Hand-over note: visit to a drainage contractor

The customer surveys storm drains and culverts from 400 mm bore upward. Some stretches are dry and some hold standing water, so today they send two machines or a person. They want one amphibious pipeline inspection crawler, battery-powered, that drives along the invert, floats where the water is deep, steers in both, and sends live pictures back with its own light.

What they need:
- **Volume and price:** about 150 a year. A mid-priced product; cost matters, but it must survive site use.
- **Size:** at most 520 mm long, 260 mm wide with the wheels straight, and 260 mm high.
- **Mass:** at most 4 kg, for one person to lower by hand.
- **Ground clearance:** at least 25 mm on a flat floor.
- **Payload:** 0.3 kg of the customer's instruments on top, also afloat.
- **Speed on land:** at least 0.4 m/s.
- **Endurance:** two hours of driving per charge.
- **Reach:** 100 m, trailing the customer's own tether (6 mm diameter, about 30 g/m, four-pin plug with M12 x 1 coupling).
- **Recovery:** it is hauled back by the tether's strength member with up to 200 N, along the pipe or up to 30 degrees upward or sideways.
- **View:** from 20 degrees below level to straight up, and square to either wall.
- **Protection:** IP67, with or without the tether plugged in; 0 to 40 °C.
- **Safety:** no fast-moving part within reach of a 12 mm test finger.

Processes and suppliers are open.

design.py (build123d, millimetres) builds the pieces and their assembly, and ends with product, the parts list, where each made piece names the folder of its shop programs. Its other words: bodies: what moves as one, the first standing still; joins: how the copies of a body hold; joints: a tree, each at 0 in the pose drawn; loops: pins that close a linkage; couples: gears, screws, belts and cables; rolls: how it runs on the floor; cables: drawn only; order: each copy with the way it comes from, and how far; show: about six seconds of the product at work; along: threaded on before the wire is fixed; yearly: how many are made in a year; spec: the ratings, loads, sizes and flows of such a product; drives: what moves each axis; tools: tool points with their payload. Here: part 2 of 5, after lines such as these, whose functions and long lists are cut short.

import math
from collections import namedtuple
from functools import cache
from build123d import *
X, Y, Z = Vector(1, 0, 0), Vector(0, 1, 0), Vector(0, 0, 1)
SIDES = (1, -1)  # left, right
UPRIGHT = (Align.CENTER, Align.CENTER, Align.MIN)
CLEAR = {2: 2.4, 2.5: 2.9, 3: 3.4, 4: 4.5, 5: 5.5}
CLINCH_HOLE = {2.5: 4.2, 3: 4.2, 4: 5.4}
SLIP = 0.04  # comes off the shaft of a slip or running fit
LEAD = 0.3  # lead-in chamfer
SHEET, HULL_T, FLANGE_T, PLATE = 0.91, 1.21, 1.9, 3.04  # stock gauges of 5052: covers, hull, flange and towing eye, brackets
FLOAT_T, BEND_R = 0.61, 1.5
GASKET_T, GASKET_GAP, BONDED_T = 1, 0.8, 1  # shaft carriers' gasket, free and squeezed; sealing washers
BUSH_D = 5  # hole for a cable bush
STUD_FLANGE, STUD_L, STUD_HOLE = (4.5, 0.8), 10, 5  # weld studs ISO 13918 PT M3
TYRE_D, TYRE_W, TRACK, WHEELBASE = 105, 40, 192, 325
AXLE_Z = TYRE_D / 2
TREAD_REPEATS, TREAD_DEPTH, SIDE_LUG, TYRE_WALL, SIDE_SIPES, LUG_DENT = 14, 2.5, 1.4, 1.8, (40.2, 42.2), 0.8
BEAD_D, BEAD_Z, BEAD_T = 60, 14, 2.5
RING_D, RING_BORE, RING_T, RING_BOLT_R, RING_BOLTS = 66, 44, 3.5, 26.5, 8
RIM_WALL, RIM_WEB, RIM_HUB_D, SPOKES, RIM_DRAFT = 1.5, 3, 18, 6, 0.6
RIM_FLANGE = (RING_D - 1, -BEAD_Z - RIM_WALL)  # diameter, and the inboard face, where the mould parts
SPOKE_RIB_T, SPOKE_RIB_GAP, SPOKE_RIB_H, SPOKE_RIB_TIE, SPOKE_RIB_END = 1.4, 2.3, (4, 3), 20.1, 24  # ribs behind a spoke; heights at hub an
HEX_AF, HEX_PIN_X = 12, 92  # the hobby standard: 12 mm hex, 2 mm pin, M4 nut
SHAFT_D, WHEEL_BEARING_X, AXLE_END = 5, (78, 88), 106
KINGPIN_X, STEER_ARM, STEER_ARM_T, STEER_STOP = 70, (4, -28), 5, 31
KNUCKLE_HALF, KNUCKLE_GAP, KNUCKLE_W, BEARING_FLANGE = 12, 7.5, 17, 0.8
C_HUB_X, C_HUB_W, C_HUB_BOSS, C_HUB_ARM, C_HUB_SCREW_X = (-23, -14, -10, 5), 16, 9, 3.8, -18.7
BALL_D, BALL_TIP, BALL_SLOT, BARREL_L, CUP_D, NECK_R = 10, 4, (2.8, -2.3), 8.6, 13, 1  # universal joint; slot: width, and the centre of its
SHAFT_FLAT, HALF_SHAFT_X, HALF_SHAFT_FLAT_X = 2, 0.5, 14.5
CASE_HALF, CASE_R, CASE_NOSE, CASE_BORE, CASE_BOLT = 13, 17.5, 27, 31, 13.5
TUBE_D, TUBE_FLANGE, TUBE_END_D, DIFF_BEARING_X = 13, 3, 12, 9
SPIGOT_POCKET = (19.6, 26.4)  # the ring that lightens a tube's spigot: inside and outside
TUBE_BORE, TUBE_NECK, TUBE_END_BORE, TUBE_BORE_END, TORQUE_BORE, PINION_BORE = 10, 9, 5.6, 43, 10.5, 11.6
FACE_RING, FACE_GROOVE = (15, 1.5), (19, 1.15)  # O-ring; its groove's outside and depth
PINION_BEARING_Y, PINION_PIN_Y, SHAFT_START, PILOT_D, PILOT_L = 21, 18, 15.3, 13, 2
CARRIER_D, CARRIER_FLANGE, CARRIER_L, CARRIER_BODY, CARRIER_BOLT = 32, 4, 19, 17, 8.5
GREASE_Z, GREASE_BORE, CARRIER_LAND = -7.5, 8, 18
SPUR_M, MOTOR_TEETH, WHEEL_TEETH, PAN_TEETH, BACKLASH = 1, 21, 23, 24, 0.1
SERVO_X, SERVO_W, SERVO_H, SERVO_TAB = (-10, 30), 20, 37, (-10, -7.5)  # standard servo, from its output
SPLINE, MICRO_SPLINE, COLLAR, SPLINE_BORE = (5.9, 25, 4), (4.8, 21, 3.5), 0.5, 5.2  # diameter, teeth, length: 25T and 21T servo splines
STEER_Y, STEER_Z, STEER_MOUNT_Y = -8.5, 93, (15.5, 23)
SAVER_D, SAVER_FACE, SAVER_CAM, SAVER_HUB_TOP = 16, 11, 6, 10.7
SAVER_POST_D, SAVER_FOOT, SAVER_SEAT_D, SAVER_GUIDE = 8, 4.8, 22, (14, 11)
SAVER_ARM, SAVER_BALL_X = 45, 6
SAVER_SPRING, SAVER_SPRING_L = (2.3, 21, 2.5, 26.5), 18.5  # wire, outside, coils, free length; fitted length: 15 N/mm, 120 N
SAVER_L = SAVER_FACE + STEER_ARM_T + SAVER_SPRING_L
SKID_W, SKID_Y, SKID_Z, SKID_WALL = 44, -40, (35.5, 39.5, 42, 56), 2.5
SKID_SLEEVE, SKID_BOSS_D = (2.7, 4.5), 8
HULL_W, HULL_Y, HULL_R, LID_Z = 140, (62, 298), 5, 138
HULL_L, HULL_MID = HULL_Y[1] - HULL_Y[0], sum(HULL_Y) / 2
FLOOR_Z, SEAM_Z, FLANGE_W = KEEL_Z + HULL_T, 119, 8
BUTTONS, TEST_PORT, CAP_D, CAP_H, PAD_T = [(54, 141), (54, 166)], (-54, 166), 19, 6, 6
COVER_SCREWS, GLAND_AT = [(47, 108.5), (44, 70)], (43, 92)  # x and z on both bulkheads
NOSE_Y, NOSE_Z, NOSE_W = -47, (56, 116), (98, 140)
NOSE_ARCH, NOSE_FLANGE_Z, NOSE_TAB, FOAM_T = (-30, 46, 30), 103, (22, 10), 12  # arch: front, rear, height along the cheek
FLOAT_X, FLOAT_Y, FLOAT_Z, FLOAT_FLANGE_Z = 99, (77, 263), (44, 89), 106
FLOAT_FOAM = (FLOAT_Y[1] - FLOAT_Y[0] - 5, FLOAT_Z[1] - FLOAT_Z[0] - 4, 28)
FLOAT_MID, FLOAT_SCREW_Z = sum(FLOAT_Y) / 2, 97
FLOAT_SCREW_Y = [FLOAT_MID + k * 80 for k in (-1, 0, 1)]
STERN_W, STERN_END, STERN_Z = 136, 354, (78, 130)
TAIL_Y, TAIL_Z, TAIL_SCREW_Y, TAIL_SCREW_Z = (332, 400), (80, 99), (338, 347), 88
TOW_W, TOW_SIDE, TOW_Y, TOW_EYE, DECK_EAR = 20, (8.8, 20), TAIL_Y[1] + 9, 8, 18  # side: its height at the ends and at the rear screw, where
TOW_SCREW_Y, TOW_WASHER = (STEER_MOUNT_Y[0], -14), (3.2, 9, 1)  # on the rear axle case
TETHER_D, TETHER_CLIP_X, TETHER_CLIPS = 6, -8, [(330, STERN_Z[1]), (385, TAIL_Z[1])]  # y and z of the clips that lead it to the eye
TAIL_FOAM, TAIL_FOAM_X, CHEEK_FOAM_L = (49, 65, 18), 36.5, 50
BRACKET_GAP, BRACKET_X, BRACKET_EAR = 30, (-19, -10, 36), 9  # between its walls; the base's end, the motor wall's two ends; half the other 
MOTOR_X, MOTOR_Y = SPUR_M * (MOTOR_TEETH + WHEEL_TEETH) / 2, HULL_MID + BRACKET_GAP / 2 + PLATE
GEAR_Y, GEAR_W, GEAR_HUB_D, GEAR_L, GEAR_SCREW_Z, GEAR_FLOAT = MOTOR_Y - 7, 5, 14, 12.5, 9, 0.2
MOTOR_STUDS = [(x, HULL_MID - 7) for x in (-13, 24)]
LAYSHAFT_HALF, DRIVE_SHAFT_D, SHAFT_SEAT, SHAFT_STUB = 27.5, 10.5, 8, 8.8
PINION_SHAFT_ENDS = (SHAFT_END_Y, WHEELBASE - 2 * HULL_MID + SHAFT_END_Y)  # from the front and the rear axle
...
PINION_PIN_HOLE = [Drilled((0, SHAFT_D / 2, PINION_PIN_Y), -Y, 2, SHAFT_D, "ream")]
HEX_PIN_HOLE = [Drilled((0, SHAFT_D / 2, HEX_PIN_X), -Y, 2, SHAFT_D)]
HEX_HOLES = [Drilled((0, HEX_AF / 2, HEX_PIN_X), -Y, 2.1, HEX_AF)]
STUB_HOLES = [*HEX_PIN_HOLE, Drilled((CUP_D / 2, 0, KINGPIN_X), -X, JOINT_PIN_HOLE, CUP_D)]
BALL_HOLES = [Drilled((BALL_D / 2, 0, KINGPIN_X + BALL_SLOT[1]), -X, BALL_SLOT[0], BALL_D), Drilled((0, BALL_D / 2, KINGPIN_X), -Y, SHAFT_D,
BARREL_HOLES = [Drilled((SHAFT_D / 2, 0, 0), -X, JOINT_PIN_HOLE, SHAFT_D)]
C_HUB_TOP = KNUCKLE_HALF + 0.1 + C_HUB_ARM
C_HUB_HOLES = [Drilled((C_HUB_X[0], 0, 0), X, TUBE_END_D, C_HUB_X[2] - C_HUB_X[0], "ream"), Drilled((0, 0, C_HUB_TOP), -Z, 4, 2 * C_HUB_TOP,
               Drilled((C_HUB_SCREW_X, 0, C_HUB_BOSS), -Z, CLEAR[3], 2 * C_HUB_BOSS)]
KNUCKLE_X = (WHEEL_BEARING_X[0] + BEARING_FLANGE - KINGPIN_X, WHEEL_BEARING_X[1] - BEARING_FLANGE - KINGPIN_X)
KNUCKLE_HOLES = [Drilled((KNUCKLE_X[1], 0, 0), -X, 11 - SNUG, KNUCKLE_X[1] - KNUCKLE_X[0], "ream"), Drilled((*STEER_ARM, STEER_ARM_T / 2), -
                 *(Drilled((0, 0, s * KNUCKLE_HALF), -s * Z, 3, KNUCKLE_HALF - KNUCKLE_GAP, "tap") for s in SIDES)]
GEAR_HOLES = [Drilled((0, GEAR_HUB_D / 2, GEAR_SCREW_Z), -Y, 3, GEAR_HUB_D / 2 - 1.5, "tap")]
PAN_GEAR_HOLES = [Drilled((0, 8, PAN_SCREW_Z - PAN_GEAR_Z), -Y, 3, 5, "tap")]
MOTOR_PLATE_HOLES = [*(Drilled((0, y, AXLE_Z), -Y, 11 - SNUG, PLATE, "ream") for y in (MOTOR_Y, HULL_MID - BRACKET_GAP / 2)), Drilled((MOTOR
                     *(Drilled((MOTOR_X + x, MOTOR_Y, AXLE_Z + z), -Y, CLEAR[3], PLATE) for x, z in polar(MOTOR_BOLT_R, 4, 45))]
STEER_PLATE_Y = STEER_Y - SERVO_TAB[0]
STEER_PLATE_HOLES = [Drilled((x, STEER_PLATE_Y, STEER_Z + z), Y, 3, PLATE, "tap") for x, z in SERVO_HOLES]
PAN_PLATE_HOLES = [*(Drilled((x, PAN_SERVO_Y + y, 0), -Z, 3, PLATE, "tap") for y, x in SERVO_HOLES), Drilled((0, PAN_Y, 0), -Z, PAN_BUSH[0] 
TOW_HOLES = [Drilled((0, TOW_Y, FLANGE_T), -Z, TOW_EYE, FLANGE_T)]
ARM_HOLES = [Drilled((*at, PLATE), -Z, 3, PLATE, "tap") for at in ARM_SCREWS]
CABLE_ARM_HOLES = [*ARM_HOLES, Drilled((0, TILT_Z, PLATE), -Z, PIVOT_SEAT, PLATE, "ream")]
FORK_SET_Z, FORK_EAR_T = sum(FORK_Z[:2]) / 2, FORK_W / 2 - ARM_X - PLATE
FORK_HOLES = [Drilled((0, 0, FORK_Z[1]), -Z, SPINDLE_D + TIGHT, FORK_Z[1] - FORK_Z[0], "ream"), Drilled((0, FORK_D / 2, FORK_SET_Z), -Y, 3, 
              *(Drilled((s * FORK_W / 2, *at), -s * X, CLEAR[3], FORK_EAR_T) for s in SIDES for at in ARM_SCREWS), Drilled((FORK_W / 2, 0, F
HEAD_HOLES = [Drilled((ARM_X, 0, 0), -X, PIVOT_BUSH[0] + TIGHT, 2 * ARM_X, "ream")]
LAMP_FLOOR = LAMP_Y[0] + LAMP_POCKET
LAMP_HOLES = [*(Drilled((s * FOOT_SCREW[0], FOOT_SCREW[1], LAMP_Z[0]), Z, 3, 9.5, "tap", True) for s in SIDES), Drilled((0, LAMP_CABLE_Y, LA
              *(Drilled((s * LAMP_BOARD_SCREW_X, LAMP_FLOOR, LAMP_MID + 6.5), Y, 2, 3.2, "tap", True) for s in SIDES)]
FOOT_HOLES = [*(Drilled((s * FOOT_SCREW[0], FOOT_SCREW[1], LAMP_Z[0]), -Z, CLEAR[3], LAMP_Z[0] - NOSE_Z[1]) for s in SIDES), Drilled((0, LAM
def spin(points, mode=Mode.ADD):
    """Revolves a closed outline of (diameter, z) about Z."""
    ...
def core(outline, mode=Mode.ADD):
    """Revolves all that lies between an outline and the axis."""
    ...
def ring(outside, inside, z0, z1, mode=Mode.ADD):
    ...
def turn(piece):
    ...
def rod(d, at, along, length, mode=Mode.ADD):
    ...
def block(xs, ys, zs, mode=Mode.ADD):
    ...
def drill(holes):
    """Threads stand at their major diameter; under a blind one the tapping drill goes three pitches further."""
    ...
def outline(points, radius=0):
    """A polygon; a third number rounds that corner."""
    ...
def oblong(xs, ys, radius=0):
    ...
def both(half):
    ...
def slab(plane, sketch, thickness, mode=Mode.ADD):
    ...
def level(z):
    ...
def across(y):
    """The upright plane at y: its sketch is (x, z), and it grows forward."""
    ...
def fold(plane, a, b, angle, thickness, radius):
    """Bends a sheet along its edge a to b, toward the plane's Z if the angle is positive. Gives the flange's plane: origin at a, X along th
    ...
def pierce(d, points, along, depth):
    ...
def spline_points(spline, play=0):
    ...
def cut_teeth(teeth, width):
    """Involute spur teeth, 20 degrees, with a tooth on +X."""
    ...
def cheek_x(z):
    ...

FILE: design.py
# Closed-cell flotation: it carries the light bar and the front axle, and at the waterline it steadies the hull against heel and the propellers' thrust
NOSE_FOAM = [(24, 59, 2), (cheek_x(59) - 2.5, 59, 2), (cheek_x(113) - 2.5, 113, 2), (12.5, 113, 2), (12.5, 80, 5)]
CHEEK_FOAM = [(41, 88), (cheek_x(88) - 2, 88), (cheek_x(112) - 2, 112), (cheek_x(112) - 5, NOSE_Z[1] - SHEET), (41, NOSE_Z[1] - SHEET)]
BOW_FOAM = [(s * x, z, r) for s in SIDES for x, z, r in ((17, AXLE_Z + 17, 16), (17, 35, 2), (46, 35, 5), (46, 54, 2), (34, 54, 2), (34, 90, 2))[::s]]


def make_nose_foam():
    with BuildPart() as foam:
        slab(Plane.XY, outline(NOSE_FOAM), FOAM_T)
    return foam.part


def make_cheek_foam():
    with BuildPart() as foam:
        slab(level(-CHEEK_FOAM_L / 2), outline(CHEEK_FOAM), CHEEK_FOAM_L)
    return foam.part


def make_tail_foam():
    with BuildPart() as foam:
        slab(Plane.XY, oblong(both(TAIL_FOAM[0] / 2), both(TAIL_FOAM[1] / 2)), TAIL_FOAM[2])
    return foam.part


def make_bow_foam():
    with BuildPart() as foam:
        slab(Plane.XY, outline(BOW_FOAM), FOAM_T)
    return foam.part


def make_float():
    """A side box, open toward the hull; y is measured from its middle."""
    outer = BEND_R + FLOAT_T
    half, zs, deep = (FLOAT_Y[1] - FLOAT_Y[0]) / 2 - outer, (FLOAT_Z[0] + outer, FLOAT_Z[1] - outer), FLOAT_X - outer - HULL_W / 2
    lap = outer - FLOAT_T - 0.2
    with BuildPart() as box:
        wall = Plane.YZ.offset(FLOAT_X - FLOAT_T)
        slab(wall, oblong(both(half), zs), FLOAT_T)
        lid = lambda depth: outline([(0, 0), (2 * half, 0), (2 * half + outer, 1), (2 * half + outer, depth), (-outer, depth), (-outer, 1)])
        top = fold(wall, (-half, zs[1]), (half, zs[1]), -90, FLOAT_T, BEND_R)
        slab(top, lid(deep - outer), FLOAT_T)
        flange = fold(top, (-outer, deep - outer), (2 * half + outer, deep - outer), 90, FLOAT_T, BEND_R)
        rise, long = FLOAT_FLANGE_Z - FLOAT_Z[1] - BEND_R, 2 * (half + outer)
        slab(flange, outline([(0, 0), (long, 0), (long, rise, 7), (0, rise, 7)]), FLOAT_T)
        slab(fold(wall, (half, zs[0]), (-half, zs[0]), -90, FLOAT_T, BEND_R), lid(deep - 0.3), FLOAT_T)
        for s in SIDES:
            end, high = fold(wall, (s * half, zs[::s][1]), (s * half, zs[::s][0]), -90, FLOAT_T, BEND_R), zs[1] - zs[0]
            slab(end, outline([(0, 0), (high, 0), (high + lap, 1), (high + lap, deep - 0.3), (-lap, deep - 0.3), (-lap, 1)]), FLOAT_T)
        pierce(CLEAR[3], [(HULL_W / 2, y - FLOAT_MID, FLOAT_SCREW_Z) for y in FLOAT_SCREW_Y], X, FLOAT_T)
    return box.part


def make_float_foam():
    """Closed-cell flotation"""
    with BuildPart() as foam:
        slab(Plane.XY, oblong(both(FLOAT_FOAM[0] / 2), both(FLOAT_FOAM[1] / 2)), FLOAT_FOAM[2])
    return foam.part


def hood(top, half, ys, drop, flap, thick):
    """The top of a stern cover, with its rear flap and both sides; gives the sides' planes."""
    slab(top, oblong(both(half), ys), thick)
    slab(fold(top, (-half, ys[1]), (half, ys[1]), -90, thick, BEND_R), outline([(0, 0), (2 * half, 0), (2 * half + 1, 1), (2 * half + 1, flap), (-1, flap), (-1, 1)]), thick)
    planes = []
    for s in SIDES:
        first, last = ys[::-s]
        planes.append(fold(top, (s * half, first), (s * half, last), -90, thick, BEND_R))
        edge = [(ys[0], 0), (ys[1], 0), (ys[1] + BEND_R + thick, 1), (ys[1] + BEND_R + thick, drop, 2), (ys[0], drop, 2)]
        slab(planes[-1], outline([(s * (first - y), *rest) for y, *rest in edge]), thick)
    return planes


def make_stern_deck():
    """It carries both propeller pods; four ears hold it to the bulkhead."""
    outer = BEND_R + HULL_T
    half, ys, top = STERN_W / 2 - outer, (HULL_Y[1] + outer, STERN_END - outer), STERN_Z[1] - outer
    drop, foot = top - STERN_Z[0], top - COVER_SCREWS[1][1] + DECK_EAR / 2
    with BuildPart() as deck:
        sides = hood(level(STERN_Z[1] - HULL_T), half, ys, drop, top - TAIL_Z[1] - 0.5, HULL_T)
        for s, side in zip(SIDES, sides):
            front = (ys[1] - ys[0]) * (s > 0)
            slab(side, outline([(front, drop - 5), (front - 28 * s, drop - 5), (front - 28 * s, drop), (front - 10 * s, foot, 4), (front, foot)]), HULL_T)
            for x, z in COVER_SCREWS:
                edge, reach = [(front, top - z + e * s * DECK_EAR / 2) for e in SIDES], half - x + 6
                slab(fold(side, *edge, -90, HULL_T, BEND_R), outline([(0, 0), (DECK_EAR, 0), (DECK_EAR, reach, 3), (0, reach, 3)]), HULL_T)
                pierce(CLINCH_HOLE[3], [(s * x, HULL_Y[1], z)], Y, HULL_T)
            pierce(CLEAR[3], [(s * STERN_W / 2, y, TAIL_SCREW_Z) for y in TAIL_SCREW_Y], -s * X, HULL_T)
            pierce(CLEAR[3], [(s * FAN_X, FAN_Y + y, STERN_Z[1]) for y in POD_FOOT_Y], -Z, HULL_T)
            pierce(BUSH_D, [(s * FAN_X, FAN_Y + POD_CABLE_Y, STERN_Z[1])], -Z, HULL_T)
        pierce(CLEAR[3], [(TETHER_CLIP_X, *TETHER_CLIPS[0])], -Z, HULL_T)
    return deck.part


def make_tail_box():
    """It shields the cages from below."""
    outer = BEND_R + SHEET
    drop = TAIL_Z[1] - TAIL_Z[0] - outer
    with BuildPart() as tail:
        hood(level(TAIL_Z[1] - SHEET), STERN_W / 2 - HULL_T - outer, (TAIL_Y[0], TAIL_Y[1] - outer), drop, drop, SHEET)
        for s in SIDES:
            pierce(CLINCH_HOLE[3], [(s * (STERN_W / 2 - HULL_T), y, TAIL_SCREW_Z) for y in TAIL_SCREW_Y], -s * X, SHEET)
        pierce(CLEAR[3], [(TETHER_CLIP_X, *TETHER_CLIPS[1])], -Z, SHEET)
    return tail.part


def make_towing_eye():
    outer = 2 * FLANGE_T
    half, ys, (low, high) = TOW_W / 2 - outer, (HULL_Y[1] + 0.3, TOW_Y + TOW_EYE / 2 + 5), (side - outer for side in TOW_SIDE)
    edge = [(ys[0], 0), (ys[1], 0), (ys[1], low, 3), (TAIL_Y[1] - 3, low), (WHEELBASE - TOW_SCREW_Y[1], high, 50), (ys[0], low, 1)]
    with BuildPart() as eye:
        slab(Plane.XY, oblong(both(half), ys), FLANGE_T)
        for s in SIDES:
            first, last = ys[::-s]
            slab(fold(Plane.XY, (s * half, first), (s * half, last), 90, FLANGE_T, FLANGE_T), outline([(s * (first - y), *rest) for y, *rest in edge]), FLANGE_T)
        pierce(CLEAR[3], [(0, WHEELBASE - y) for y in TOW_SCREW_Y], Z, FLANGE_T)
        drill(TOW_HOLES)
    return eye.part


def make_skid():
    """It guards the steering; the four lower screws of the axle tubes hold its cheeks, and clamp through steel sleeves that are glued into them."""
    low, toe, cheek, high = SKID_Z
    flange = CASE_HALF + TUBE_FLANGE
    screws = [(-SKID_W / 2, y, AXLE_Z - CASE_BOLT) for y in both(CASE_BOLT)]
    with BuildPart() as skid:
        side = Plane.YZ.offset(-SKID_W / 2)
        slab(side, outline([(SKID_Y, high), (SKID_Y, toe, 1), (SKID_Y + 10, low, 10), (CASE_BOLT, low), (CASE_BOLT, cheek), (SKID_Y + SKID_WALL, cheek, 1), (SKID_Y + SKID_WALL, high)]), SKID_W)
        for at in screws:
            rod(SKID_BOSS_D, at, X, SKID_W)
        block(both(flange), (-CASE_R - LEAD, CASE_NOSE), (0, high), Mode.SUBTRACT)
        slab(Plane.YZ.offset(-flange), outline([(SKID_Y + SKID_WALL, cheek + 1), (SKID_Y + SKID_WALL, toe + 2), (SKID_Y + 11, low + SKID_WALL), (0, low + SKID_WALL), (0, cheek + 1)]), 2 * flange, Mode.SUBTRACT)
        pierce(SKID_SLEEVE[1] + 0.3, screws, X, SKID_W)
    return skid.part


# ---------------------------------------------------------------- axles
def face_groove(plane):
    """The groove for an O-ring in a face that looks along the plane's Z."""
    with BuildSketch() as groove:
        Circle(FACE_GROOVE[0] / 2)
        Circle(FACE_RING[0] / 2, mode=Mode.SUBTRACT)
    slab(plane.offset(-FACE_GROOVE[1]), groove.sketch, FACE_GROOVE[1], Mode.SUBTRACT)


def make_axle_case():
    """About the spool's centre; the pinion comes in from +Y. It is sealed, and greased and drained through the plug in its floor."""
    with BuildPart() as case:
        slab(Plane.YZ.offset(-CASE_HALF), oblong((-CASE_R, CASE_NOSE), both(CASE_R), 3), 2 * CASE_HALF)
        rod(CASE_BORE, (-CASE_HALF, 0, 0), X, 2 * CASE_HALF, Mode.SUBTRACT)
        chamfer([e for e in case.edges().filter_by(GeomType.CIRCLE) if abs(e.radius - CASE_BORE / 2) < 0.01], LEAD)
        rod(PINION_BORE, (0, 0, 0), Y, CASE_NOSE, Mode.SUBTRACT)
        rod(PILOT_D, (0, PINION_BEARING_Y, 0), Y, CASE_NOSE, Mode.SUBTRACT)  # bearing 695
        chamfer([e for e in case.edges().filter_by(GeomType.CIRCLE) if abs(e.radius - PILOT_D / 2) < 0.01 and e.arc_center.Y > CASE_NOSE - 0.1], LEAD)
        face_groove(Plane((0, CASE_NOSE, 0), z_dir=Y))
        drill(CASE_HOLES)
    return case.part


def axle_tube(blank, holes):
    with BuildPart() as tube:
        turn(blank)
        slab(Plane.XY, oblong(both(CASE_R), both(CASE_R), 3), AXLE_END, Mode.INTERSECT)
        ring(*SPIGOT_POCKET[::-1], DIFF_BEARING_X, CASE_HALF, Mode.SUBTRACT)
        drill(holes)
    return tube.part


def make_front_tube():
    return axle_tube(FRONT_TUBE, TUBE_HOLES + C_HUB_TAP)


def make_rear_tube():
    return axle_tube(REAR_TUBE, TUBE_HOLES)


def turned(blank, holes=(), flats=()):
    """A turned piece with its holes; flats are (height over the axis on +Y, from, to)."""
    with BuildPart() as piece:
        turn(blank)
        for height, z0, z1 in flats:
            block(both(10), (height, height + 10), (z0, z1), Mode.SUBTRACT)
        drill(holes)
    return piece.part


FRONT_SHAFT_FLATS, REAR_SHAFT_FLATS = ([(SHAFT_FLAT, end - SHAFT_SEAT, end)] for end in PINION_SHAFT_ENDS)
LAYSHAFT_FLATS = [(SHAFT_FLAT, z - SHAFT_SEAT / 2, z + SHAFT_SEAT / 2) for z in (SHAFT_SEAT / 2 - LAYSHAFT_HALF, HULL_MID - GEAR_Y + GEAR_SCREW_Z, LAYSHAFT_HALF - SHAFT_SEAT / 2)]
HALF_SHAFT_FLATS = [(SHAFT_FLAT, HALF_SHAFT_X, HALF_SHAFT_FLAT_X)]
SPINDLE_FLAT = SPINDLE_D / 2 - 0.5
SPINDLE_FLATS = [(SPINDLE_FLAT, z - 1.8, z + 1.8) for z in (PAN_SCREW_Z, FORK_SET_Z)]


def make_torque_tube():
    with BuildPart() as tube:
        turn(TORQUE_TUBE)
        face_groove(level(TORQUE_L))
        drill(TORQUE_HOLES)
    return tube.part


def make_seal_carrier():
    """A lip seal goes in from each end, with grease between them, and a ball bearing at the dry end. Its land bears on the bulkhead and limits the gasket's squeeze."""
    return turned(CARRIER, CARRIER_HOLES)


def make_carrier_gasket():
    with BuildPart() as gasket:
        ring(CARRIER_D + 1, CARRIER_LAND + 0.4, 0, GASKET_T)
        pierce(3.2, square(CARRIER_BOLT), Z, GASKET_T)
    return gasket.part


def make_front_centre_shaft():
    return turned(FRONT_SHAFT, PINION_PIN_HOLE, FRONT_SHAFT_FLATS)


def make_rear_centre_shaft():
    return turned(REAR_SHAFT, PINION_PIN_HOLE, REAR_SHAFT_FLATS)


def make_layshaft():
    return turned(LAYSHAFT, (), LAYSHAFT_FLATS)


def make_rear_half_shaft():
    return turned(REAR_HALF_SHAFT, HEX_PIN_HOLE, HALF_SHAFT_FLATS)


def make_front_half_shaft():
    """Its slotted ball is the inner fork of the universal joint. Ball, barrel, pin and cup are hardened, and bear the drive's whole 3 N m on one wheel."""
    with BuildPart() as shaft:
        with Locations((0, 0, KINGPIN_X)):
            Sphere(BALL_D / 2, rotation=(0, 0, 45))
        core(steps(HALF_SHAFT_X, (SHAFT_D, KINGPIN_X), lead=0.5))
        fillet([e for e in shaft.edges() if abs(e.center().Z - KINGPIN_X + BALL_ROOT) < 0.01], NECK_R)
        block(both(BALL_D), both(BALL_D), (KINGPIN_X + BALL_TIP, AXLE_END), Mode.SUBTRACT)
        block(both(BALL_D), both(BALL_SLOT[0] / 2), (KINGPIN_X + BALL_SLOT[1], AXLE_END), Mode.SUBTRACT)
        block(both(SHAFT_D), (SHAFT_FLAT, SHAFT_D), HALF_SHAFT_FLATS[0][1:], Mode.SUBTRACT)
        drill(BALL_HOLES)
    return shaft.part


def make_joint_barrel():
    return turned(BARREL, BARREL_HOLES)


def make_stub_axle():
    return turned(STUB, STUB_HOLES)


def make_wheel_hex():
    with BuildPart() as hub:
        turn(WHEEL_HEX)
        slab(Plane.XY, outline(polar(HEX_AF / math.sqrt(3), 6)), AXLE_END, Mode.INTERSECT)
        drill(HEX_HOLES)
    return hub.part


def make_c_hub():
    """About the kingpin's crossing with the axle."""
    back, wall, throat, tip = C_HUB_X
    gap = C_HUB_TOP - C_HUB_ARM
    half = [(back, C_HUB_BOSS, 1), (wall, C_HUB_BOSS, 2.5), (wall, C_HUB_TOP, 3), (tip, C_HUB_TOP, 1), (tip, gap, 0.5), (throat, gap, 2.5)]
    with BuildPart() as hub:
        slab(across(C_HUB_W / 2), outline(half + [(x, -z, r) for x, z, r in reversed(half)]), C_HUB_W)
        drill(C_HUB_HOLES)
    return hub.part


def make_knuckle():
    """The steering arm lies in the middle plane, so one knuckle serves both sides; it reaches out toward the rim, so both wheels turn alike. Its horn meets the C-hub at full lock."""
    inner, outer = KNUCKLE_X
    half, (x, y) = KNUCKLE_W / 2, STEER_ARM
    horn = [(*tuple(Vector(C_HUB_X[2] - along, -C_HUB_W / 2 - off).rotate(Axis.Z, STEER_STOP))[:2], 1) for along, off in ((0.5, 0), (5, 0), (5, 4))]
    with BuildPart() as knuckle:
        slab(level(-KNUCKLE_HALF), outline([(outer, -half, 1), (outer, half, 1), (inner, half), (-5, 4, 4), (-5, -4, 4), (inner, -half)]), 2 * KNUCKLE_HALF)
        block((-6, inner), both(half), both(KNUCKLE_GAP), Mode.SUBTRACT)
        slab(level(-STEER_ARM_T / 2), outline([(inner, 1 - half), (inner, -half - 8, 3.5), *horn, (x - 4.5, y + 5, 3.5), (x - 4.5, y - 4, 3), (x + 3, y - 4, 3), (outer, -half - 5, 5), (outer, 1 - half)]), STEER_ARM_T)
        drill(KNUCKLE_HOLES)
    return knuckle.part


def spur_gear(blank, teeth, width, holes):
    with BuildPart() as gear:
        turn(blank)
        cut_teeth(teeth, width)
        drill(holes)
    return gear.part


def make_drive_gear():
    """Its two noses locate the layshaft between the bearings."""
    return spur_gear(DRIVE_GEAR, WHEEL_TEETH, GEAR_W, GEAR_HOLES)


def make_motor_gear():
    return spur_gear(MOTOR_GEAR, MOTOR_TEETH, GEAR_W, GEAR_HOLES)

def make_motor_plate():
    """A U that holds the motor and both bearings of the layshaft at the gears' distance; jointed shafts take up where it stands in the welded hull."""
    (end, start, side), (front, rear) = BRACKET_X, (HULL_MID + s * (BRACKET_GAP / 2 - PLATE) for s in (-1, 1))
    axis = AXLE_Z - FLOOR_Z - 2 * PLATE
    with BuildPart() as plate:
        base = level(FLOOR_Z)
        slab(base, outline([(end, front, 3), (side - 5, front, 3), (side, rear - 4), (side, rear), (start, rear), (end, front + 11, 3)]), PLATE)
        wall = fold(base, (start, rear), (side, rear), 90, PLATE, PLATE)
        slab(wall, outline([(0, 0), (side - start, 0), (side - start, axis + 13, 6), (MOTOR_X - 12 - start, axis + 13, 10), (0, axis + BRACKET_EAR - 1, 6)]), PLATE)
        ear = fold(base, (BRACKET_EAR, front), (-BRACKET_EAR, front), 90, PLATE, PLATE)
        slab(ear, outline([(0, 0), (2 * BRACKET_EAR, 0), (2 * BRACKET_EAR, axis + BRACKET_EAR, 8), (0, axis + BRACKET_EAR, 8)]), PLATE)
        pierce(STUD_HOLE, [(*at, FLOOR_Z) for at in MOTOR_STUDS], Z, PLATE)
        drill(MOTOR_PLATE_HOLES)
    return plate.part


def make_steering_plate():
    """A fork for the servo's tabs, on the front axle case."""
    start, top = AXLE_Z + CASE_R + 2 * PLATE, STEER_Z + SERVO_W / 2
    xs, window = (SERVO_X[0] - 9, SERVO_X[1] + 9), (SERVO_X[0] - 0.3, SERVO_X[1] + 0.3)
    with BuildPart() as plate:
        wall = Plane((0, STEER_PLATE_Y, 0), x_dir=-X, z_dir=Y)
        shape = [(xs[0], start), (xs[1], start), (xs[1], top, 2), (window[1], top), (window[1], top - SERVO_W - 0.3), (window[0], top - SERVO_W - 0.3), (window[0], top), (xs[0], top, 2)]
        slab(wall, outline([(-x, *rest) for x, *rest in shape]), PLATE)
        foot, long = fold(wall, (-xs[0], start), (-xs[1], start), 90, PLATE, PLATE), CASE_NOSE + 1 - STEER_PLATE_Y - 2 * PLATE
        slab(foot, outline([(0, 0), (xs[1] - xs[0], 0), (xs[1] - xs[0], 8, 2), (-xs[0] + 10, long, 4), (-xs[0] - 10, long, 4), (0, 8, 2)]), PLATE)
        pierce(CLEAR[3], [(0, y, AXLE_Z + CASE_R) for y in STEER_MOUNT_Y], Z, PLATE)
        drill(STEER_PLATE_HOLES)
    return plate.part


def saver_vee(mode, blunt=0):
    """The 90 degree V across the saver, its point blunted by so much."""
    tip = SAVER_FACE - SAVER_CAM
    point = [(-blunt, tip + blunt), (blunt, tip + blunt)] if blunt else [(0, tip)]
    slab(Plane.YZ.offset(-SAVER_D), outline([*point, (SAVER_CAM, SAVER_FACE), (-SAVER_CAM, SAVER_FACE)]), 2 * SAVER_D, mode)


def make_saver_hub():
    """It sits on the 25T servo spline. A knock on a wheel lifts the arm up the greased V from 1.2 N m, and puts 1.6 N m on the 2 N m servo at most.
    The ramps reach 40 degrees each way, further than the knuckles' stops let the arm go, so the spring always leads it back."""
    with BuildPart() as hub:
        turn(SAVER_HUB)
        slab(Plane.XY, outline(spline_points(SPLINE, SLIP)), SAVER_HUB_TOP, Mode.SUBTRACT)
        saver_vee(Mode.SUBTRACT)
    return hub.part


SAVER_BALLS = [(s * SAVER_BALL_X, -SAVER_ARM, SAVER_FACE + STEER_ARM_T) for s in SIDES]


def make_saver_arm():
    wide = SAVER_BALL_X + 4
    with BuildPart() as arm:
        saver_vee(Mode.ADD, 0.5)
        ring(3 * SAVER_D, SAVER_D, 0, SAVER_FACE, Mode.SUBTRACT)
        slab(level(SAVER_FACE), outline([(-5, 0), (5, 0), (4, 12 - SAVER_ARM, 8), (wide, 3 - SAVER_ARM, 3), (wide, -4 - SAVER_ARM, 3.5), (-wide, -4 - SAVER_ARM, 3.5), (-wide, 3 - SAVER_ARM, 3), (-4, 12 - SAVER_ARM, 8)]), STEER_ARM_T)
        ring(SAVER_SEAT_D, 0, SAVER_FACE, SAVER_FACE + STEER_ARM_T)
        rod(SAVER_GUIDE[0], (0, 0, SAVER_FACE + STEER_ARM_T), Z, SAVER_GUIDE[1])
        rod(SAVER_POST_D + 0.4, (0, 0, 0), Z, SAVER_L, Mode.SUBTRACT)
        pierce(3.5, SAVER_BALLS, -Z, STEER_ARM_T)
    return arm.part


def make_saver_post():
    """It stands in the hub's bore; its head is the spring's seat."""
    return turned(SAVER_POST)


def make_saver_spring():
    with BuildPart() as spring:
        ring(SAVER_SPRING[1], SAVER_SPRING[1] - 2 * SAVER_SPRING[0], 0, SAVER_SPRING_L)
    return spring.part


# ---------------------------------------------------------------- wheels; Z points outward from the tyre's middle
RIM_SLOPE, RIM_HEX_Z = 2 * math.tan(math.radians(RIM_DRAFT)), HEX_X + 1.5 - TRACK / 2
RIM_DISH = [(RIM_HUB_D, 2), (RING_BORE + 1, BEAD_Z - 2.5)]  # the spokes' underside
RIM_INSIDE = [*RIM_DISH, (BEAD_D - 2 * RIM_WALL - RIM_SLOPE * (2 * BEAD_Z - 0.5), BEAD_Z - 2.5), (BEAD_D - 2 * RIM_WALL, RIM_FLANGE[1])]


def make_rim():
    """Moulded: a drafted barrel, six forked spokes on a dish, two tied ribs behind each, a hub for the 12 mm hex."""
    (hub, low), (lip, high) = RIM_DISH
    with BuildSketch() as star:
        with PolarLocations(0, SPOKES):
            add(outline([(6, -3), (RING_BORE / 2 + 1, -2.6), (RING_BORE / 2 + 1, 2.6), (6, 3)]))
            add(outline([(11, -1.1), (RING_BORE / 2 - 2, -0.7), (RING_BORE / 2 - 2, 0.7), (11, 1.1)]), mode=Mode.SUBTRACT)
    root, tip = low - SPOKE_RIB_H[0], high - SPOKE_RIB_H[1]
    with BuildSketch() as ladder:
        add(oblong((6, SPOKE_RIB_END), both(SPOKE_RIB_GAP / 2 + SPOKE_RIB_T)))
        for span in (6, SPOKE_RIB_TIE), (SPOKE_RIB_TIE + SPOKE_RIB_T, SPOKE_RIB_END):
            add(oblong(span, both(SPOKE_RIB_GAP / 2)), mode=Mode.SUBTRACT)
    with BuildPart() as ribs:
        slab(level(root), ladder.sketch, high - root)
        draft(ribs.faces().filter_by(Axis.Z, reverse=True), level(high), -RIM_DRAFT)
        spin([(hub - 1, low + 1), (lip, high + 1), (2 * SPOKE_RIB_END + 1, high + 1), (RING_BORE, tip), (hub - 1, root)], Mode.INTERSECT)
    with BuildPart() as rim:
        spin([(hub - 1, low), (hub, low), (lip, high), (lip, high + 2.5), (hub, low + 3), (hub - 1, low + 3)])
        slab(level(-BEAD_Z), star.sketch, 2 * BEAD_Z, Mode.INTERSECT)
        with PolarLocations(0, SPOKES):
            add(ribs.part)
        spin([*RIM_INSIDE[2:], RIM_FLANGE, (RIM_FLANGE[0], -BEAD_Z), (BEAD_D, -BEAD_Z), (BEAD_D - RIM_SLOPE * 2 * BEAD_Z, BEAD_Z), (RING_BORE, BEAD_Z), (RING_BORE, high)])
        spin([(4.3, RIM_HEX_Z), (hub - 0.4, RIM_HEX_Z), (hub, low), (hub - 0.2, RIM_WEB + 3), (hub - 2, RIM_WEB + 4), (13.2, RIM_WEB + 4), (13, RIM_WEB), (4.3, RIM_WEB)])
        with Locations(*[(*at, high - 3) for at in polar(RING_BOLT_R, RING_BOLTS)]):
            Cylinder(2.2, 3, align=UPRIGHT)
        slab(level(RIM_HEX_Z), outline(polar((HEX_AF + 0.2) / math.sqrt(3), 6)), -RIM_HEX_Z, Mode.SUBTRACT)
        pierce(1.7, [(*at, BEAD_Z) for at in polar(RING_BOLT_R, RING_BOLTS)], -Z, 5.5)
    return rim.part


def make_bead_ring():
    with BuildPart() as bead:
        spin([(RING_BORE, 0), (RING_D, 0), (RING_D, RING_T - 1), (RING_D - 2, RING_T), (RING_BORE + 1.2, RING_T), (RING_BORE, RING_T - 0.6)])
        pierce(CLEAR[2], polar(RING_BOLT_R, RING_BOLTS), Z, RING_T)
        pierce(4.6, [(*at, RING_T) for at in polar(RING_BOLT_R, RING_BOLTS)], -Z, 2)
    return bead.part


def balloon(inset, foot):
    """The tyre's section as it lies inset under the tread's face, with its beads at z = foot."""
    crown, half = TYRE_D / 2 - inset, TYRE_W / 2 - max(0, SIDE_LUG + inset - TREAD_DEPTH)
    wall = [(BEAD_D / 2, foot), (RING_D / 2 + 0.3, foot), (RING_D / 2 + 1.5, half - 1.4), (RING_D / 2 + 4.5, half), (crown - 8.5, half), (crown - 4.7, half - 1.9), (crown - 2, half - 5.3), (crown - 0.6, 0.52 * half), (crown, 3)]
    return Plane.XZ * outline([(r, s * z) for s in SIDES for r, z in wall[::s]])


def make_tyre():
    """Mud tread: long and short shoulder lugs in turn, the long ones siped and barred on the sidewall, the short ones dished, and two rows of blocks between them."""
    pitch = 360 / TREAD_REPEATS
    lugs = [(0, 39, [(-3.6, 21), (-4.2, 14), (-2, 10.5), (1, 8.4), (5.2, 9.9), (3.8, 13), (3.6, 21)]), (pitch / 2, 42, [(-3.4, 21), (-4, 14.5), (-1, 12.4), (4.6, 10.8), (4, 14.5), (3.4, 21)]),
            (pitch / 4, 47, [(-6.2, 2), (2, 0.6), (3.2, 4), (0.4, 7.4), (-5, 6.2)]), (3 * pitch / 4, 47, [(-5.6, 0.6), (3, 1.8), (4.2, 6), (-1.5, 9.9), (-6.6, 8.4), (-3.8, 5)])]  # angle, root radius, outline
    dents = {0: [(-1.8, 16.5), (-1.4, 12.6), (1.4, 10), (2.2, 10.8), (-0.3, 13.1), (-0.7, 16.5)], pitch / 2: [(-2.4, 16.5), (-2.6, 15), (-0.6, 13.6), (2.9, 12.6), (2.4, 16.5)]}
    with BuildPart(mode=Mode.PRIVATE) as skin:
        extrude(balloon(0.25, BEAD_Z), 10, both=True)
    with BuildPart(mode=Mode.PRIVATE) as floor:
        extrude(balloon(0.25 + LUG_DENT, BEAD_Z), 10, both=True)
    tread = []
    for s in SIDES:
        for angle, root, shape in lugs:
            with BuildPart(mode=Mode.PRIVATE) as lug:
                slab(Plane.YZ.offset(root), outline([(s * u, s * z) for u, z in shape]), 15)
                add(skin.part, mode=Mode.INTERSECT)
                if angle in dents:
                    with BuildPart(mode=Mode.SUBTRACT):
                        slab(Plane.YZ.offset(root), outline([(s * u, s * z) for u, z in dents[angle]]), 15)
                        add(floor.part, mode=Mode.SUBTRACT)
                for r in SIDE_SIPES if angle == 0 else ():
                    block((r, r + 0.8), both(10), (s * (TYRE_W / 2 - 0.8), s * TYRE_W), Mode.SUBTRACT)
            tread += [lug.part.rotate(Axis.Z, (k + (s < 0) / 8) * pitch + s * angle + 2) for k in range(TREAD_REPEATS)]
    with BuildPart() as tyre:
        revolve(balloon(TREAD_DEPTH, BEAD_Z), Axis.Z)
        add(tread)
        revolve(balloon(TREAD_DEPTH + TYRE_WALL, BEAD_Z - BEAD_T), Axis.Z, mode=Mode.SUBTRACT)
    return tyre.part


def make_tyre_insert():
    with BuildPart() as foam:
        revolve(balloon(TREAD_DEPTH + TYRE_WALL, BEAD_Z - BEAD_T), Axis.Z)
    return foam.part


# ---------------------------------------------------------------- inside the hull
STRAP_TOP = FLOOR_Z + BATTERY_PAD[1] + BATTERY[2]


def make_battery_strap():
    """It presses the pack onto its pad; two ears at the top and four wings low on its legs hold the pack's sides. x and y are measured from the pack's middle."""
    half, leg, wide = BATTERY[1] / 2, STRAP_TOP - FLOOR_Z - 2 * BEND_R - SHEET, BATTERY[0] / 2 - 1.2
    band, high, long = STRAP_WING[:2], STRAP_WING[1] - STRAP_WING[0], STRAP_WING[2]
    with BuildPart() as strap:
        top = level(STRAP_TOP)
        slab(top, oblong(both(STRAP_W / 2), both(half - 1)), SHEET)
        slab(top, oblong(both(wide), both(STRAP_W / 4)), SHEET)
        for s in SIDES:
            ear = fold(top, (s * wide, s * STRAP_W / 4), (s * wide, -s * STRAP_W / 4), -90, SHEET, BEND_R)
            slab(ear, outline([(0, 0), (STRAP_W / 2, 0), (STRAP_W / 2, STRAP_EAR, 3), (0, STRAP_EAR, 3)]), SHEET)
            side = fold(top, (-s * STRAP_W / 2, s * (half - 1)), (s * STRAP_W / 2, s * (half - 1)), -90, SHEET, BEND_R)
            slab(side, oblong((0, STRAP_W), (0, leg)), SHEET)
            slab(side, oblong((STRAP_W / 2 - wide, STRAP_W / 2 + wide), band), SHEET)
            for e in SIDES:
                wing = fold(side, *((STRAP_W / 2 + e * wide, down) for down in band[::-e]), -90, SHEET, BEND_R)
                slab(wing, outline([(0, 0), (high, 0), (high, long, 3), (0, long, 3)]), SHEET)
            slab(fold(side, (0, leg), (STRAP_W, leg), 90, SHEET, BEND_R), outline([(0, 0), (STRAP_W, 0), (STRAP_W, 12, 4), (0, 12, 4)]), SHEET)
        pierce(STUD_HOLE, [(0, y - BATTERY_AT[1], FLOOR_Z) for _, y in STRAP_STUDS], Z, SHEET)
    return strap.part


def make_battery_pad():
    with BuildPart() as pad:
        slab(Plane.XY, oblong(both(BATTERY[0] / 2 - 2), both(BATTERY[1] / 2 - 2), 3), BATTERY_PAD[0])
    return pad.part


def make_shaft_guard():
    """A tunnel over the front drive shaft and a cowl over the gears keep slack leads and the pack off them; the tray covers the rest. Bilge water passes under it."""
    (start, lifted, cowl, end), (wide, thick), ((x, first), (_, last)) = GUARD_Y, GUARD_FOOT, GUARD_STUDS

    def vault(reach, side, radius, low, grow):
        return outline([(-reach - grow, low), (side + grow, low), (side + grow, AXLE_Z + reach + grow, radius + grow), (-reach - grow, AXLE_Z + reach + grow, radius + grow)])

    with BuildPart() as guard:
        for grow, mode in ((GUARD_T, Mode.ADD), (0, Mode.SUBTRACT)):
            slab(across(cowl), vault(GUARD_HALF, GUARD_HALF, GUARD_HALF - 1, FLOOR_Z, grow), cowl - start, mode)
            slab(across(end), vault(GUARD_COWL, MOTOR_X + GUARD_COWL - 1, GUARD_COWL - 2, GUARD_HEM, grow), end - cowl + grow, mode)
        for ys in ((first + wide / 2, last - wide / 2), (lifted, end + wide)):
            slab(Plane.YZ.offset(-GUARD_COWL), oblong(ys, (0, GUARD_HEM), 4), 2 * GUARD_COWL, Mode.SUBTRACT)
        for _, y in GUARD_STUDS:
            slab(level(FLOOR_Z), outline([(GUARD_HALF, y - wide / 2), (x + wide / 2, y - wide / 2, 4), (x + wide / 2, y + wide / 2, 4), (GUARD_HALF, y + wide / 2)]), thick)
        pierce(STUD_HOLE, [(*at, FLOOR_Z) for at in GUARD_STUDS], Z, thick)
    return guard.part


def make_tray():
    """Its screws lie clear of the boards, so it lifts out with them on."""
    x, y = TRAY_STUDS[0]
    half = [(x - 5, TRAY_Y[0], 4), (x - 5, y - 6, 3), (TRAY_W / 2, y - 6, 3), (TRAY_W / 2, TRAY_Y[1], 8)]
    with BuildPart() as tray:
        slab(Plane.XY, outline([(s * u, v, r) for s in SIDES for u, v, r in half[::s]]), SHEET)
        slab(Plane.XY, oblong(both(43), (BOARD_Y - 27, BOARD_Y + 26), 6), SHEET, Mode.SUBTRACT)
        slab(Plane.XY, oblong(both(22), (COMPUTER_Y - 21, COMPUTER_Y + 12), 6), SHEET, Mode.SUBTRACT)
        pierce(CLEAR[3], TRAY_STUDS, Z, SHEET)
        pierce(CLINCH_HOLE[3], [(x, BOARD_Y + y) for x, y in BOARD_HOLES] + [(x, COMPUTER_Y + y) for x, y in COMPUTER_HOLES], Z, SHEET)
    return tray.part


def make_control_board():
    with BuildPart() as board:
        slab(Plane.XY, oblong(both(BOARD[0] / 2), both(BOARD[1] / 2)), BOARD_T)
        pierce(3.2, BOARD_HOLES, Z, BOARD_T)
    return board.part


# ---------------------------------------------------------------- light bar
def lamp_opening(play=0):
    half, high = LAMP_W / 2 - LAMP_WALL - play, LAMP_H / 2 - LAMP_WALL - play
    return oblong(both(half), both(high), LAMP_POCKET_R - play)


LAMP_FRAME = Plane((0, LAMP_FLOOR, LAMP_MID), x_dir=X, z_dir=-Y)  # on the floor of the pocket, looking forward
REFLECTOR_Z = (BOARD_T, LAMP_POCKET - LAMP_RECESS - WINDOW_T)
LAMP_BOARD_HOLES = [(hole.at[0], hole.at[2] - LAMP_MID) for hole in LAMP_HOLES[3:]]


def make_lamp_housing():
    with BuildPart() as lamp:
        slab(across(LAMP_Y[1]), oblong(both(LAMP_W / 2), LAMP_Z, LAMP_R), LAMP_Y[1] - LAMP_Y[0])
        slab(Plane.YZ.offset(-LAMP_W / 2), outline([(LAMP_Y[1], LAMP_Z[1]), (LAMP_Y[1] - LAMP_CHAMFER, LAMP_Z[1]), (LAMP_Y[1], LAMP_Z[1] - LAMP_CHAMFER)]), LAMP_W, Mode.SUBTRACT)
        slab(LAMP_FRAME, lamp_opening(), LAMP_POCKET, Mode.SUBTRACT)
        block(both(LAMP_W / 2), (LAMP_END_SEAMS[1], LAMP_END_SEAMS[1] + SEAM[0]), (LAMP_Z[1] - SEAM[1], LAMP_Z[1]), Mode.SUBTRACT)  # the end caps' rear seam runs on along the top
        with BuildSketch(across(LAMP_Y[1])):  # cooling fins
            with Locations(*[(s * sum(LAMP_SLOT_X) / 2, LAMP_MID + z) for s in SIDES for z in LAMP_SLOTS]):
                SlotOverall(LAMP_SLOT_X[1] - LAMP_SLOT_X[0], LAMP_SLOT_W)
        extrude(amount=LAMP_SLOT_DEPTH, mode=Mode.SUBTRACT)
        drill(LAMP_HOLES)
    return lamp.part


def make_lamp_board():
    with BuildPart() as board:
        slab(Plane.XY, oblong(both(LAMP_BOARD[0] / 2), both(LAMP_BOARD[1] / 2)), BOARD_T)
        pierce(2.2, LAMP_BOARD_HOLES, Z, BOARD_T)
    return board.part


def make_reflector_plate():
    """It hides the board, and holds the mouths of the six cups in line."""
    with BuildPart() as plate:
        slab(Plane.XY, lamp_opening(REFLECTOR_PLAY), CUP_PLATE_T)
        pierce(CUP_MOUTH, [(x, 0) for x in LED_X], Z, CUP_PLATE_T)
    return plate.part


def make_lamp_window():
    with BuildPart() as pane:
        slab(Plane.XY, lamp_opening(WINDOW_SEAL), WINDOW_T)
    return pane.part


def make_window_seal():
    """Elastic sealant, run in round the pane as it lies on the reflector plate; 40 K between hot and cold stretch it by a tenth"""
    with BuildPart() as bead:
        slab(Plane.XY, lamp_opening(), WINDOW_T)
        slab(Plane.XY, lamp_opening(WINDOW_SEAL), WINDOW_T, Mode.SUBTRACT)
    return bead.part


def make_lamp_end():
    """A ridged cap with two seams, for either end of the light bar; x points outward, z is measured from the bar's middle."""
    (edge, ridge), (wide, deep), high = LAMP_END_T, SEAM, LAMP_H / 2 - LAMP_R
    roof = lambda less: outline([(0, -high), (edge - less, -high), (ridge - less, 0), (edge - less, high), (0, high)])
    (front, back), cut = LAMP_Y, LAMP_CHAMFER - LAMP_R
    with BuildPart() as cap:
        slab(across(back), roof(0), back - front)
        for y in LAMP_END_SEAMS:
            block((0, ridge), (y, y + wide), both(high), Mode.SUBTRACT)
            slab(across(y + wide), roof(deep), wide)
        slab(level(-high), outline([(edge, front), (ridge, front), (ridge, front + ridge)]), 2 * high, Mode.SUBTRACT)
        for s in SIDES:
            slab(Plane.YZ, outline([(back, s * high), (back - cut, s * high), (back, s * (high - cut))]), ridge, Mode.SUBTRACT)
    return cap.part


def make_lamp_divider():
    high = LAMP_H / 2 - LAMP_WALL - REFLECTOR_PLAY
    with BuildPart() as wedge:
        slab(Plane.YZ.offset(-DIVIDER_W / 2), outline([(-high, 0), (high, 0), (high, 1.5), (0, LAMP_RECESS), (-high, 1.5)]), DIVIDER_W)
    return wedge.part


def make_lamp_plate():
    """It backs the nose's sheet under the foot"""
    with BuildPart() as plate:
        slab(Plane.XY, oblong(both(LAMP_PLATE[0] / 2), LAMP_PLATE[1], 6), HULL_T)
        for hole in FOOT_HOLES:
            pierce(hole.d, [hole.at[:2]], Z, HULL_T)
    return plate.part


def make_lamp_foot():
    with BuildPart() as foot:
        slab(level(NOSE_Z[1]), oblong(both(FOOT_W / 2), FOOT_Y, 2), LAMP_Z[0] - NOSE_Z[1])
        drill(FOOT_HOLES)
    return foot.part


# ---------------------------------------------------------------- camera, fork and pan drive
def make_pan_plate():
    """It hangs under the lid, and the pan gear's pilot finds its place. The servo slides into it from the side, lead and all, between two close edges"""
    half = PAN_PILLARS[0][0] + 5.5
    corners = [(PAN_BUSH[0] / 2 + 1, PAN_Y - PAN_BUSH[0] / 2 - 4, 6), (half, PAN_PILLARS[0][1] - 4, 4), (half, PAN_PILLARS[-1][1] + 5.5, 4)]
    with BuildPart() as plate:
        slab(level(-PLATE), outline([(s * x, y, r) for s in SIDES for x, y, r in corners[::s]]), PLATE)
        slab(level(-PLATE), oblong((0, PAN_CLIP[0] + 11), (PAN_CLIP[1] - 4, corners[-1][1]), 3), PLATE)  # a lug for the camera cable's clip
        slab(level(-PLATE), oblong((-SERVO_W / 2 - 0.3, half), (PAN_SERVO_Y + SERVO_X[0] - 0.1, PAN_SERVO_Y + SERVO_X[1] + 0.1)), PLATE, Mode.SUBTRACT)
        pierce(CLEAR[3], [*PAN_PILLARS, PAN_CLIP], -Z, PLATE)
        drill(PAN_PLATE_HOLES)
    return plate.part


def make_pan_gear():
    return spur_gear(PAN_GEAR, PAN_TEETH, PAN_GEAR_W, PAN_GEAR_HOLES)


def make_servo_gear():
    """Broached for the 25T servo spline"""
    with BuildPart() as gear:
        turn(SERVO_GEAR)
        cut_teeth(PAN_TEETH, PAN_GEAR_W)
        slab(Plane.XY, outline(spline_points(SPLINE, SLIP)), PAN_GEAR_W, Mode.SUBTRACT)
    return gear.part


def make_pan_spindle():
    """The camera's cable is potted in its bore, and bends over in the bell mouth, 2 under the sweep of the camera case."""
    return turned(SPINDLE, (), SPINDLE_FLATS)


def make_fork_base():
    ear = ARM_X + PLATE
    half = [(FORK_W / 2, FORK_Z[0]), (FORK_W / 2, FORK_Z[2]), (ear, FORK_Z[2]), (ear, FORK_Z[1])]
    with BuildPart() as base:
        slab(across(FORK_D / 2), outline(half + [(-x, z) for x, z in reversed(half)]), FORK_D)
        for s in SIDES:
            slab(level(FORK_Z[0]), oblong([s * x for x in FORK_POCKET[0]], both(FORK_POCKET[1] / 2), 3.4), FORK_POCKET[2], Mode.SUBTRACT)
        drill(FORK_HOLES)
    return base.part


def fork_arm():
    slab(Plane.XY, outline([(-ARM_W / 2, FORK_Z[1]), (ARM_W / 2, FORK_Z[1]), (ARM_W / 2, TILT_Z + ARM_W / 2, 7), (-ARM_W / 2, TILT_Z + ARM_W / 2, 7)]), PLATE)


def make_drive_arm():
    """The flats of its hole take the tilt servo's torque."""
    with BuildPart() as arm:
        fork_arm()
        with BuildSketch():
            with Locations((0, TILT_Z)):
                Circle(PIVOT_SEAT / 2)
                Rectangle(PIVOT_FLATS + 0.15, PIVOT_SEAT, mode=Mode.INTERSECT)
        extrude(amount=PLATE, mode=Mode.SUBTRACT)
        drill(ARM_HOLES)
    return arm.part


def make_cable_arm():
    """The cable passes under its foot, on its way from the fork's ear to the spindle."""
    with BuildPart() as arm:
        fork_arm()
        with BuildSketch():
            with Locations((0, FORK_Z[1])):
                SlotCenterToCenter(2 * (FORK_CABLE_Z - FORK_Z[1]), SPINDLE_BORE, rotation=90)
        extrude(amount=PLATE, mode=Mode.SUBTRACT)
        drill(CABLE_ARM_HOLES)
    return arm.part


def make_tilt_shaft():
    """Its inner end is broached for the 21T micro servo spline."""
    with BuildPart() as shaft:
        turn(TILT_SHAFT)
        for s in SIDES:
            block((s * PIVOT_FLATS / 2, s * PIVOT_SEAT), both(PIVOT_SEAT), (ARM_X, ARM_X + PLATE), Mode.SUBTRACT)
        slab(level(TILT_SHAFT_X[0]), outline(spline_points(MICRO_SPLINE, SLIP)), MICRO_SPLINE[2] + 0.3, Mode.SUBTRACT)
    return shaft.part


def make_cable_pivot():
    return turned(CABLE_PIVOT)


def head_outline():
    return oblong(both(HEAD_W / 2), both(HEAD_H / 2), 1.5)


def head_room():
    """The room inside the camera case; a rib along each side carries the pivots and the cover's screws."""
    x, z = HEAD_W / 2 - HEAD_WALL, HEAD_H / 2 - HEAD_WALL
    quarter = [(HEAD_RIB_X, 6.5), (x, 6.5), (x, z)]
    side = quarter + [(-a, b) for a, b in reversed(quarter)]
    return outline(side + [(-a, -b) for a, b in side], 1)


def make_camera_case():
    """About the tilt axis; the lens looks along -Y. Two bronze bushes carry the pivots and their O-rings."""
    wide, back, high = (size - HEAD_WALL for size in (HEAD_W / 2, HEAD_Y[1], HEAD_H / 2))
    with BuildPart() as room:
        slab(Plane.YZ.offset(-wide), outline([(HEAD_RIB_END, -high), (back, -high, 2), (back, high, 2), (HEAD_RIB_END, high)]), 2 * wide)
        slab(level(-high), oblong(both(wide), (0, back), HEAD_CORNER_R - HEAD_WALL), 2 * high, Mode.INTERSECT)
    with BuildPart() as case:
        slab(across(HEAD_Y[1]), head_outline(), HEAD_Y[1] - HEAD_SEAM)
        slab(level(-HEAD_H / 2), oblong(both(HEAD_W / 2), HEAD_Y, HEAD_CORNER_R), HEAD_H, Mode.INTERSECT)
        slab(Plane.YZ.offset(-HEAD_W / 2), oblong(HEAD_Y, both(HEAD_H / 2), 4), HEAD_W, Mode.INTERSECT)
        slab(Plane.YZ.offset(-HOOD_W / 2), outline([(HOOD_Y[0], 0), (HOOD_Y[1], 0), (HOOD_Y[1], HOOD_Z, 2), (HOOD_Y[0], HOOD_Z, 1)]), HOOD_W)
        rod(ARM_W - 2, (0.5 - ARM_X, 0, 0), X, 2 * ARM_X - 1)
        slab(across(HEAD_RIB_END), head_room(), HEAD_RIB_END - HEAD_Y[0], Mode.SUBTRACT)
        add(room.part, mode=Mode.SUBTRACT)
        block(both(HOOD_W / 2 - HEAD_WALL), (HOOD_Y[0] + HOOD_LED[2] + 2, HOOD_Y[1] - 2), (0, HOOD_Z - 2), Mode.SUBTRACT)
        block(both(HOOD_LED_AT[0] + HOOD_LED[0] / 2 + 0.3), (HOOD_Y[0], HOOD_Y[0] + HOOD_LED[2]), (HOOD_LED_AT[1] - HOOD_LED[1] / 2, HOOD_Z), Mode.SUBTRACT)
        for s in SIDES:
            x, z = s * HOOD_LED_AT[0], HOOD_LED_AT[1]
            pierce(4.5, [(x, HOOD_Y[0], z - 1)], Y, HOOD_LED[2] + 3)
            pierce(4, [(s * HEAD_SCREW_X, HEAD_SEAM, 0)], Y, HEAD_INSERT_L - HEAD_GAP)  # the inserts stand proud, as stops for the cover
        drill(HEAD_HOLES)
    return case.part


def make_camera_gasket():
    """Closed-cell sponge, at its free thickness; it is soft enough for a cover with two screws."""
    with BuildPart() as gasket:
        slab(Plane.XY, head_outline(), HEAD_GASKET_T)
        slab(Plane.XY, oblong(both(HEAD_RIB_X - 0.5), both(HEAD_H / 2 - HEAD_WALL - 0.2), 0.5), HEAD_GASKET_T, Mode.SUBTRACT)
        pierce(5, [(s * HEAD_SCREW_X, 0) for s in SIDES], Z, HEAD_GASKET_T)
    return gasket.part


SLED_X = (MICRO_X - MICRO_TAB[1] - 4.5, MICRO_X - MICRO_TAB[1])
HEAD_SCREW_Y = HEAD_Y[0] + 1


def make_camera_cover():
    """It carries the camera module on four posts, and the tilt servo and the head board on a tongue. Two lips locate it and keep it flat between its screws."""
    front, back, lip = HEAD_Y[0], HEAD_SEAM - HEAD_GAP, HEAD_H / 2 - HEAD_WALL - 0.3
    with BuildPart() as cover:
        slab(across(back), head_outline(), back - front)
        slab(level(-HEAD_H / 2), oblong(both(HEAD_W / 2), (front, 0), HEAD_CORNER_R), HEAD_H, Mode.INTERSECT)
        for s in SIDES:
            block(both(HEAD_RIB_X - 1), (back, back + HEAD_LIP[1]), (s * lip, s * (lip - HEAD_LIP[0])))
        slab(Plane.YZ.offset(SLED_X[0]), outline([(back, -10), (HEAD_BOARD_Y, -10, 1), (HEAD_BOARD_Y, 10, 1), (back, 10)]), SLED_X[1] - SLED_X[0])
        pierce(1.7, [(x, HEAD_BOARD_Y, z) for x, z in HEAD_BOARD_HOLES], -Y, 6)
        block(SLED_X, (MICRO_BODY[0] - 0.3, MICRO_BODY[1] + 0.3), both(MICRO_W / 2 + 0.3), Mode.SUBTRACT)
        pierce(1.7, [(SLED_X[1], y, 0) for y in MICRO_HOLES], -X, SLED_X[1] - SLED_X[0])
        for x, z in SENSOR_HOLES:
            rod(4.6, (x, back, z), Y, SENSOR_Y - back)
            pierce(1.7, [(x, SENSOR_Y, z)], -Y, 7)
        pierce(15, [(0, front, 0)], Y, SENSOR_Y - front)
        pierce(BEZEL_SEAT[0] + 0.3, [(0, front, 0)], Y, BEZEL_SEAT[1])
        pierce(CLEAR[3], [(s * HEAD_SCREW_X, front, 0) for s in SIDES], Y, back - front)
        pierce(6.4, [(s * HEAD_SCREW_X, front, 0) for s in SIDES], Y, HEAD_SCREW_Y - front)
    return cover.part

def make_head_board():
    """The head's cable, camera, servo and lamps all plug into it"""
    with BuildPart() as board:
        slab(Plane.XY, oblong(both(HEAD_BOARD[0] / 2), both(HEAD_BOARD[1] / 2)), BOARD_T)
        pierce(2.4, HEAD_BOARD_HOLES, Z, BOARD_T)
    return board.part


def make_bezel():
    return turned(BEZEL)


def make_tether_cap():
    with BuildPart() as cap:
        turn(TETHER_CAP)
        core(TETHER_DISH, Mode.SUBTRACT)
    return cap.part


def make_charge_cap():
    return turned(CHARGE_CAP)


def make_test_plug():
    """It closes the port through which the hull is pressure-tested; a hex key screws it down on an O-ring. A porous insert in its bore lets the hull breathe and keeps water out."""
    with BuildPart() as plug:
        turn(TEST_PLUG)
        hexagon(PLUG_KEY[0], CAP_H - PLUG_KEY[1], CAP_H, Mode.SUBTRACT)
    return plug.part


# ---------------------------------------------------------------- air propellers
def oval(plane, half, low, high, fullness):
    """A section between an ellipse (fullness 2) and a rectangle."""
    bulge = lambda v: math.copysign(abs(v) ** (2 / fullness), v)
    points = [plane.from_local_coords((half * bulge(c), (low + high) / 2 + (high - low) / 2 * bulge(s), 0)) for c, s in polar(1, 16, 11.25)]
    return Face(Wire([Edge.make_spline(points, periodic=True, parameters=list(range(17)))]))


POD_LENS_Z = (POD_ROWS[0][2] + POD_ROWS[0][3]) / 2
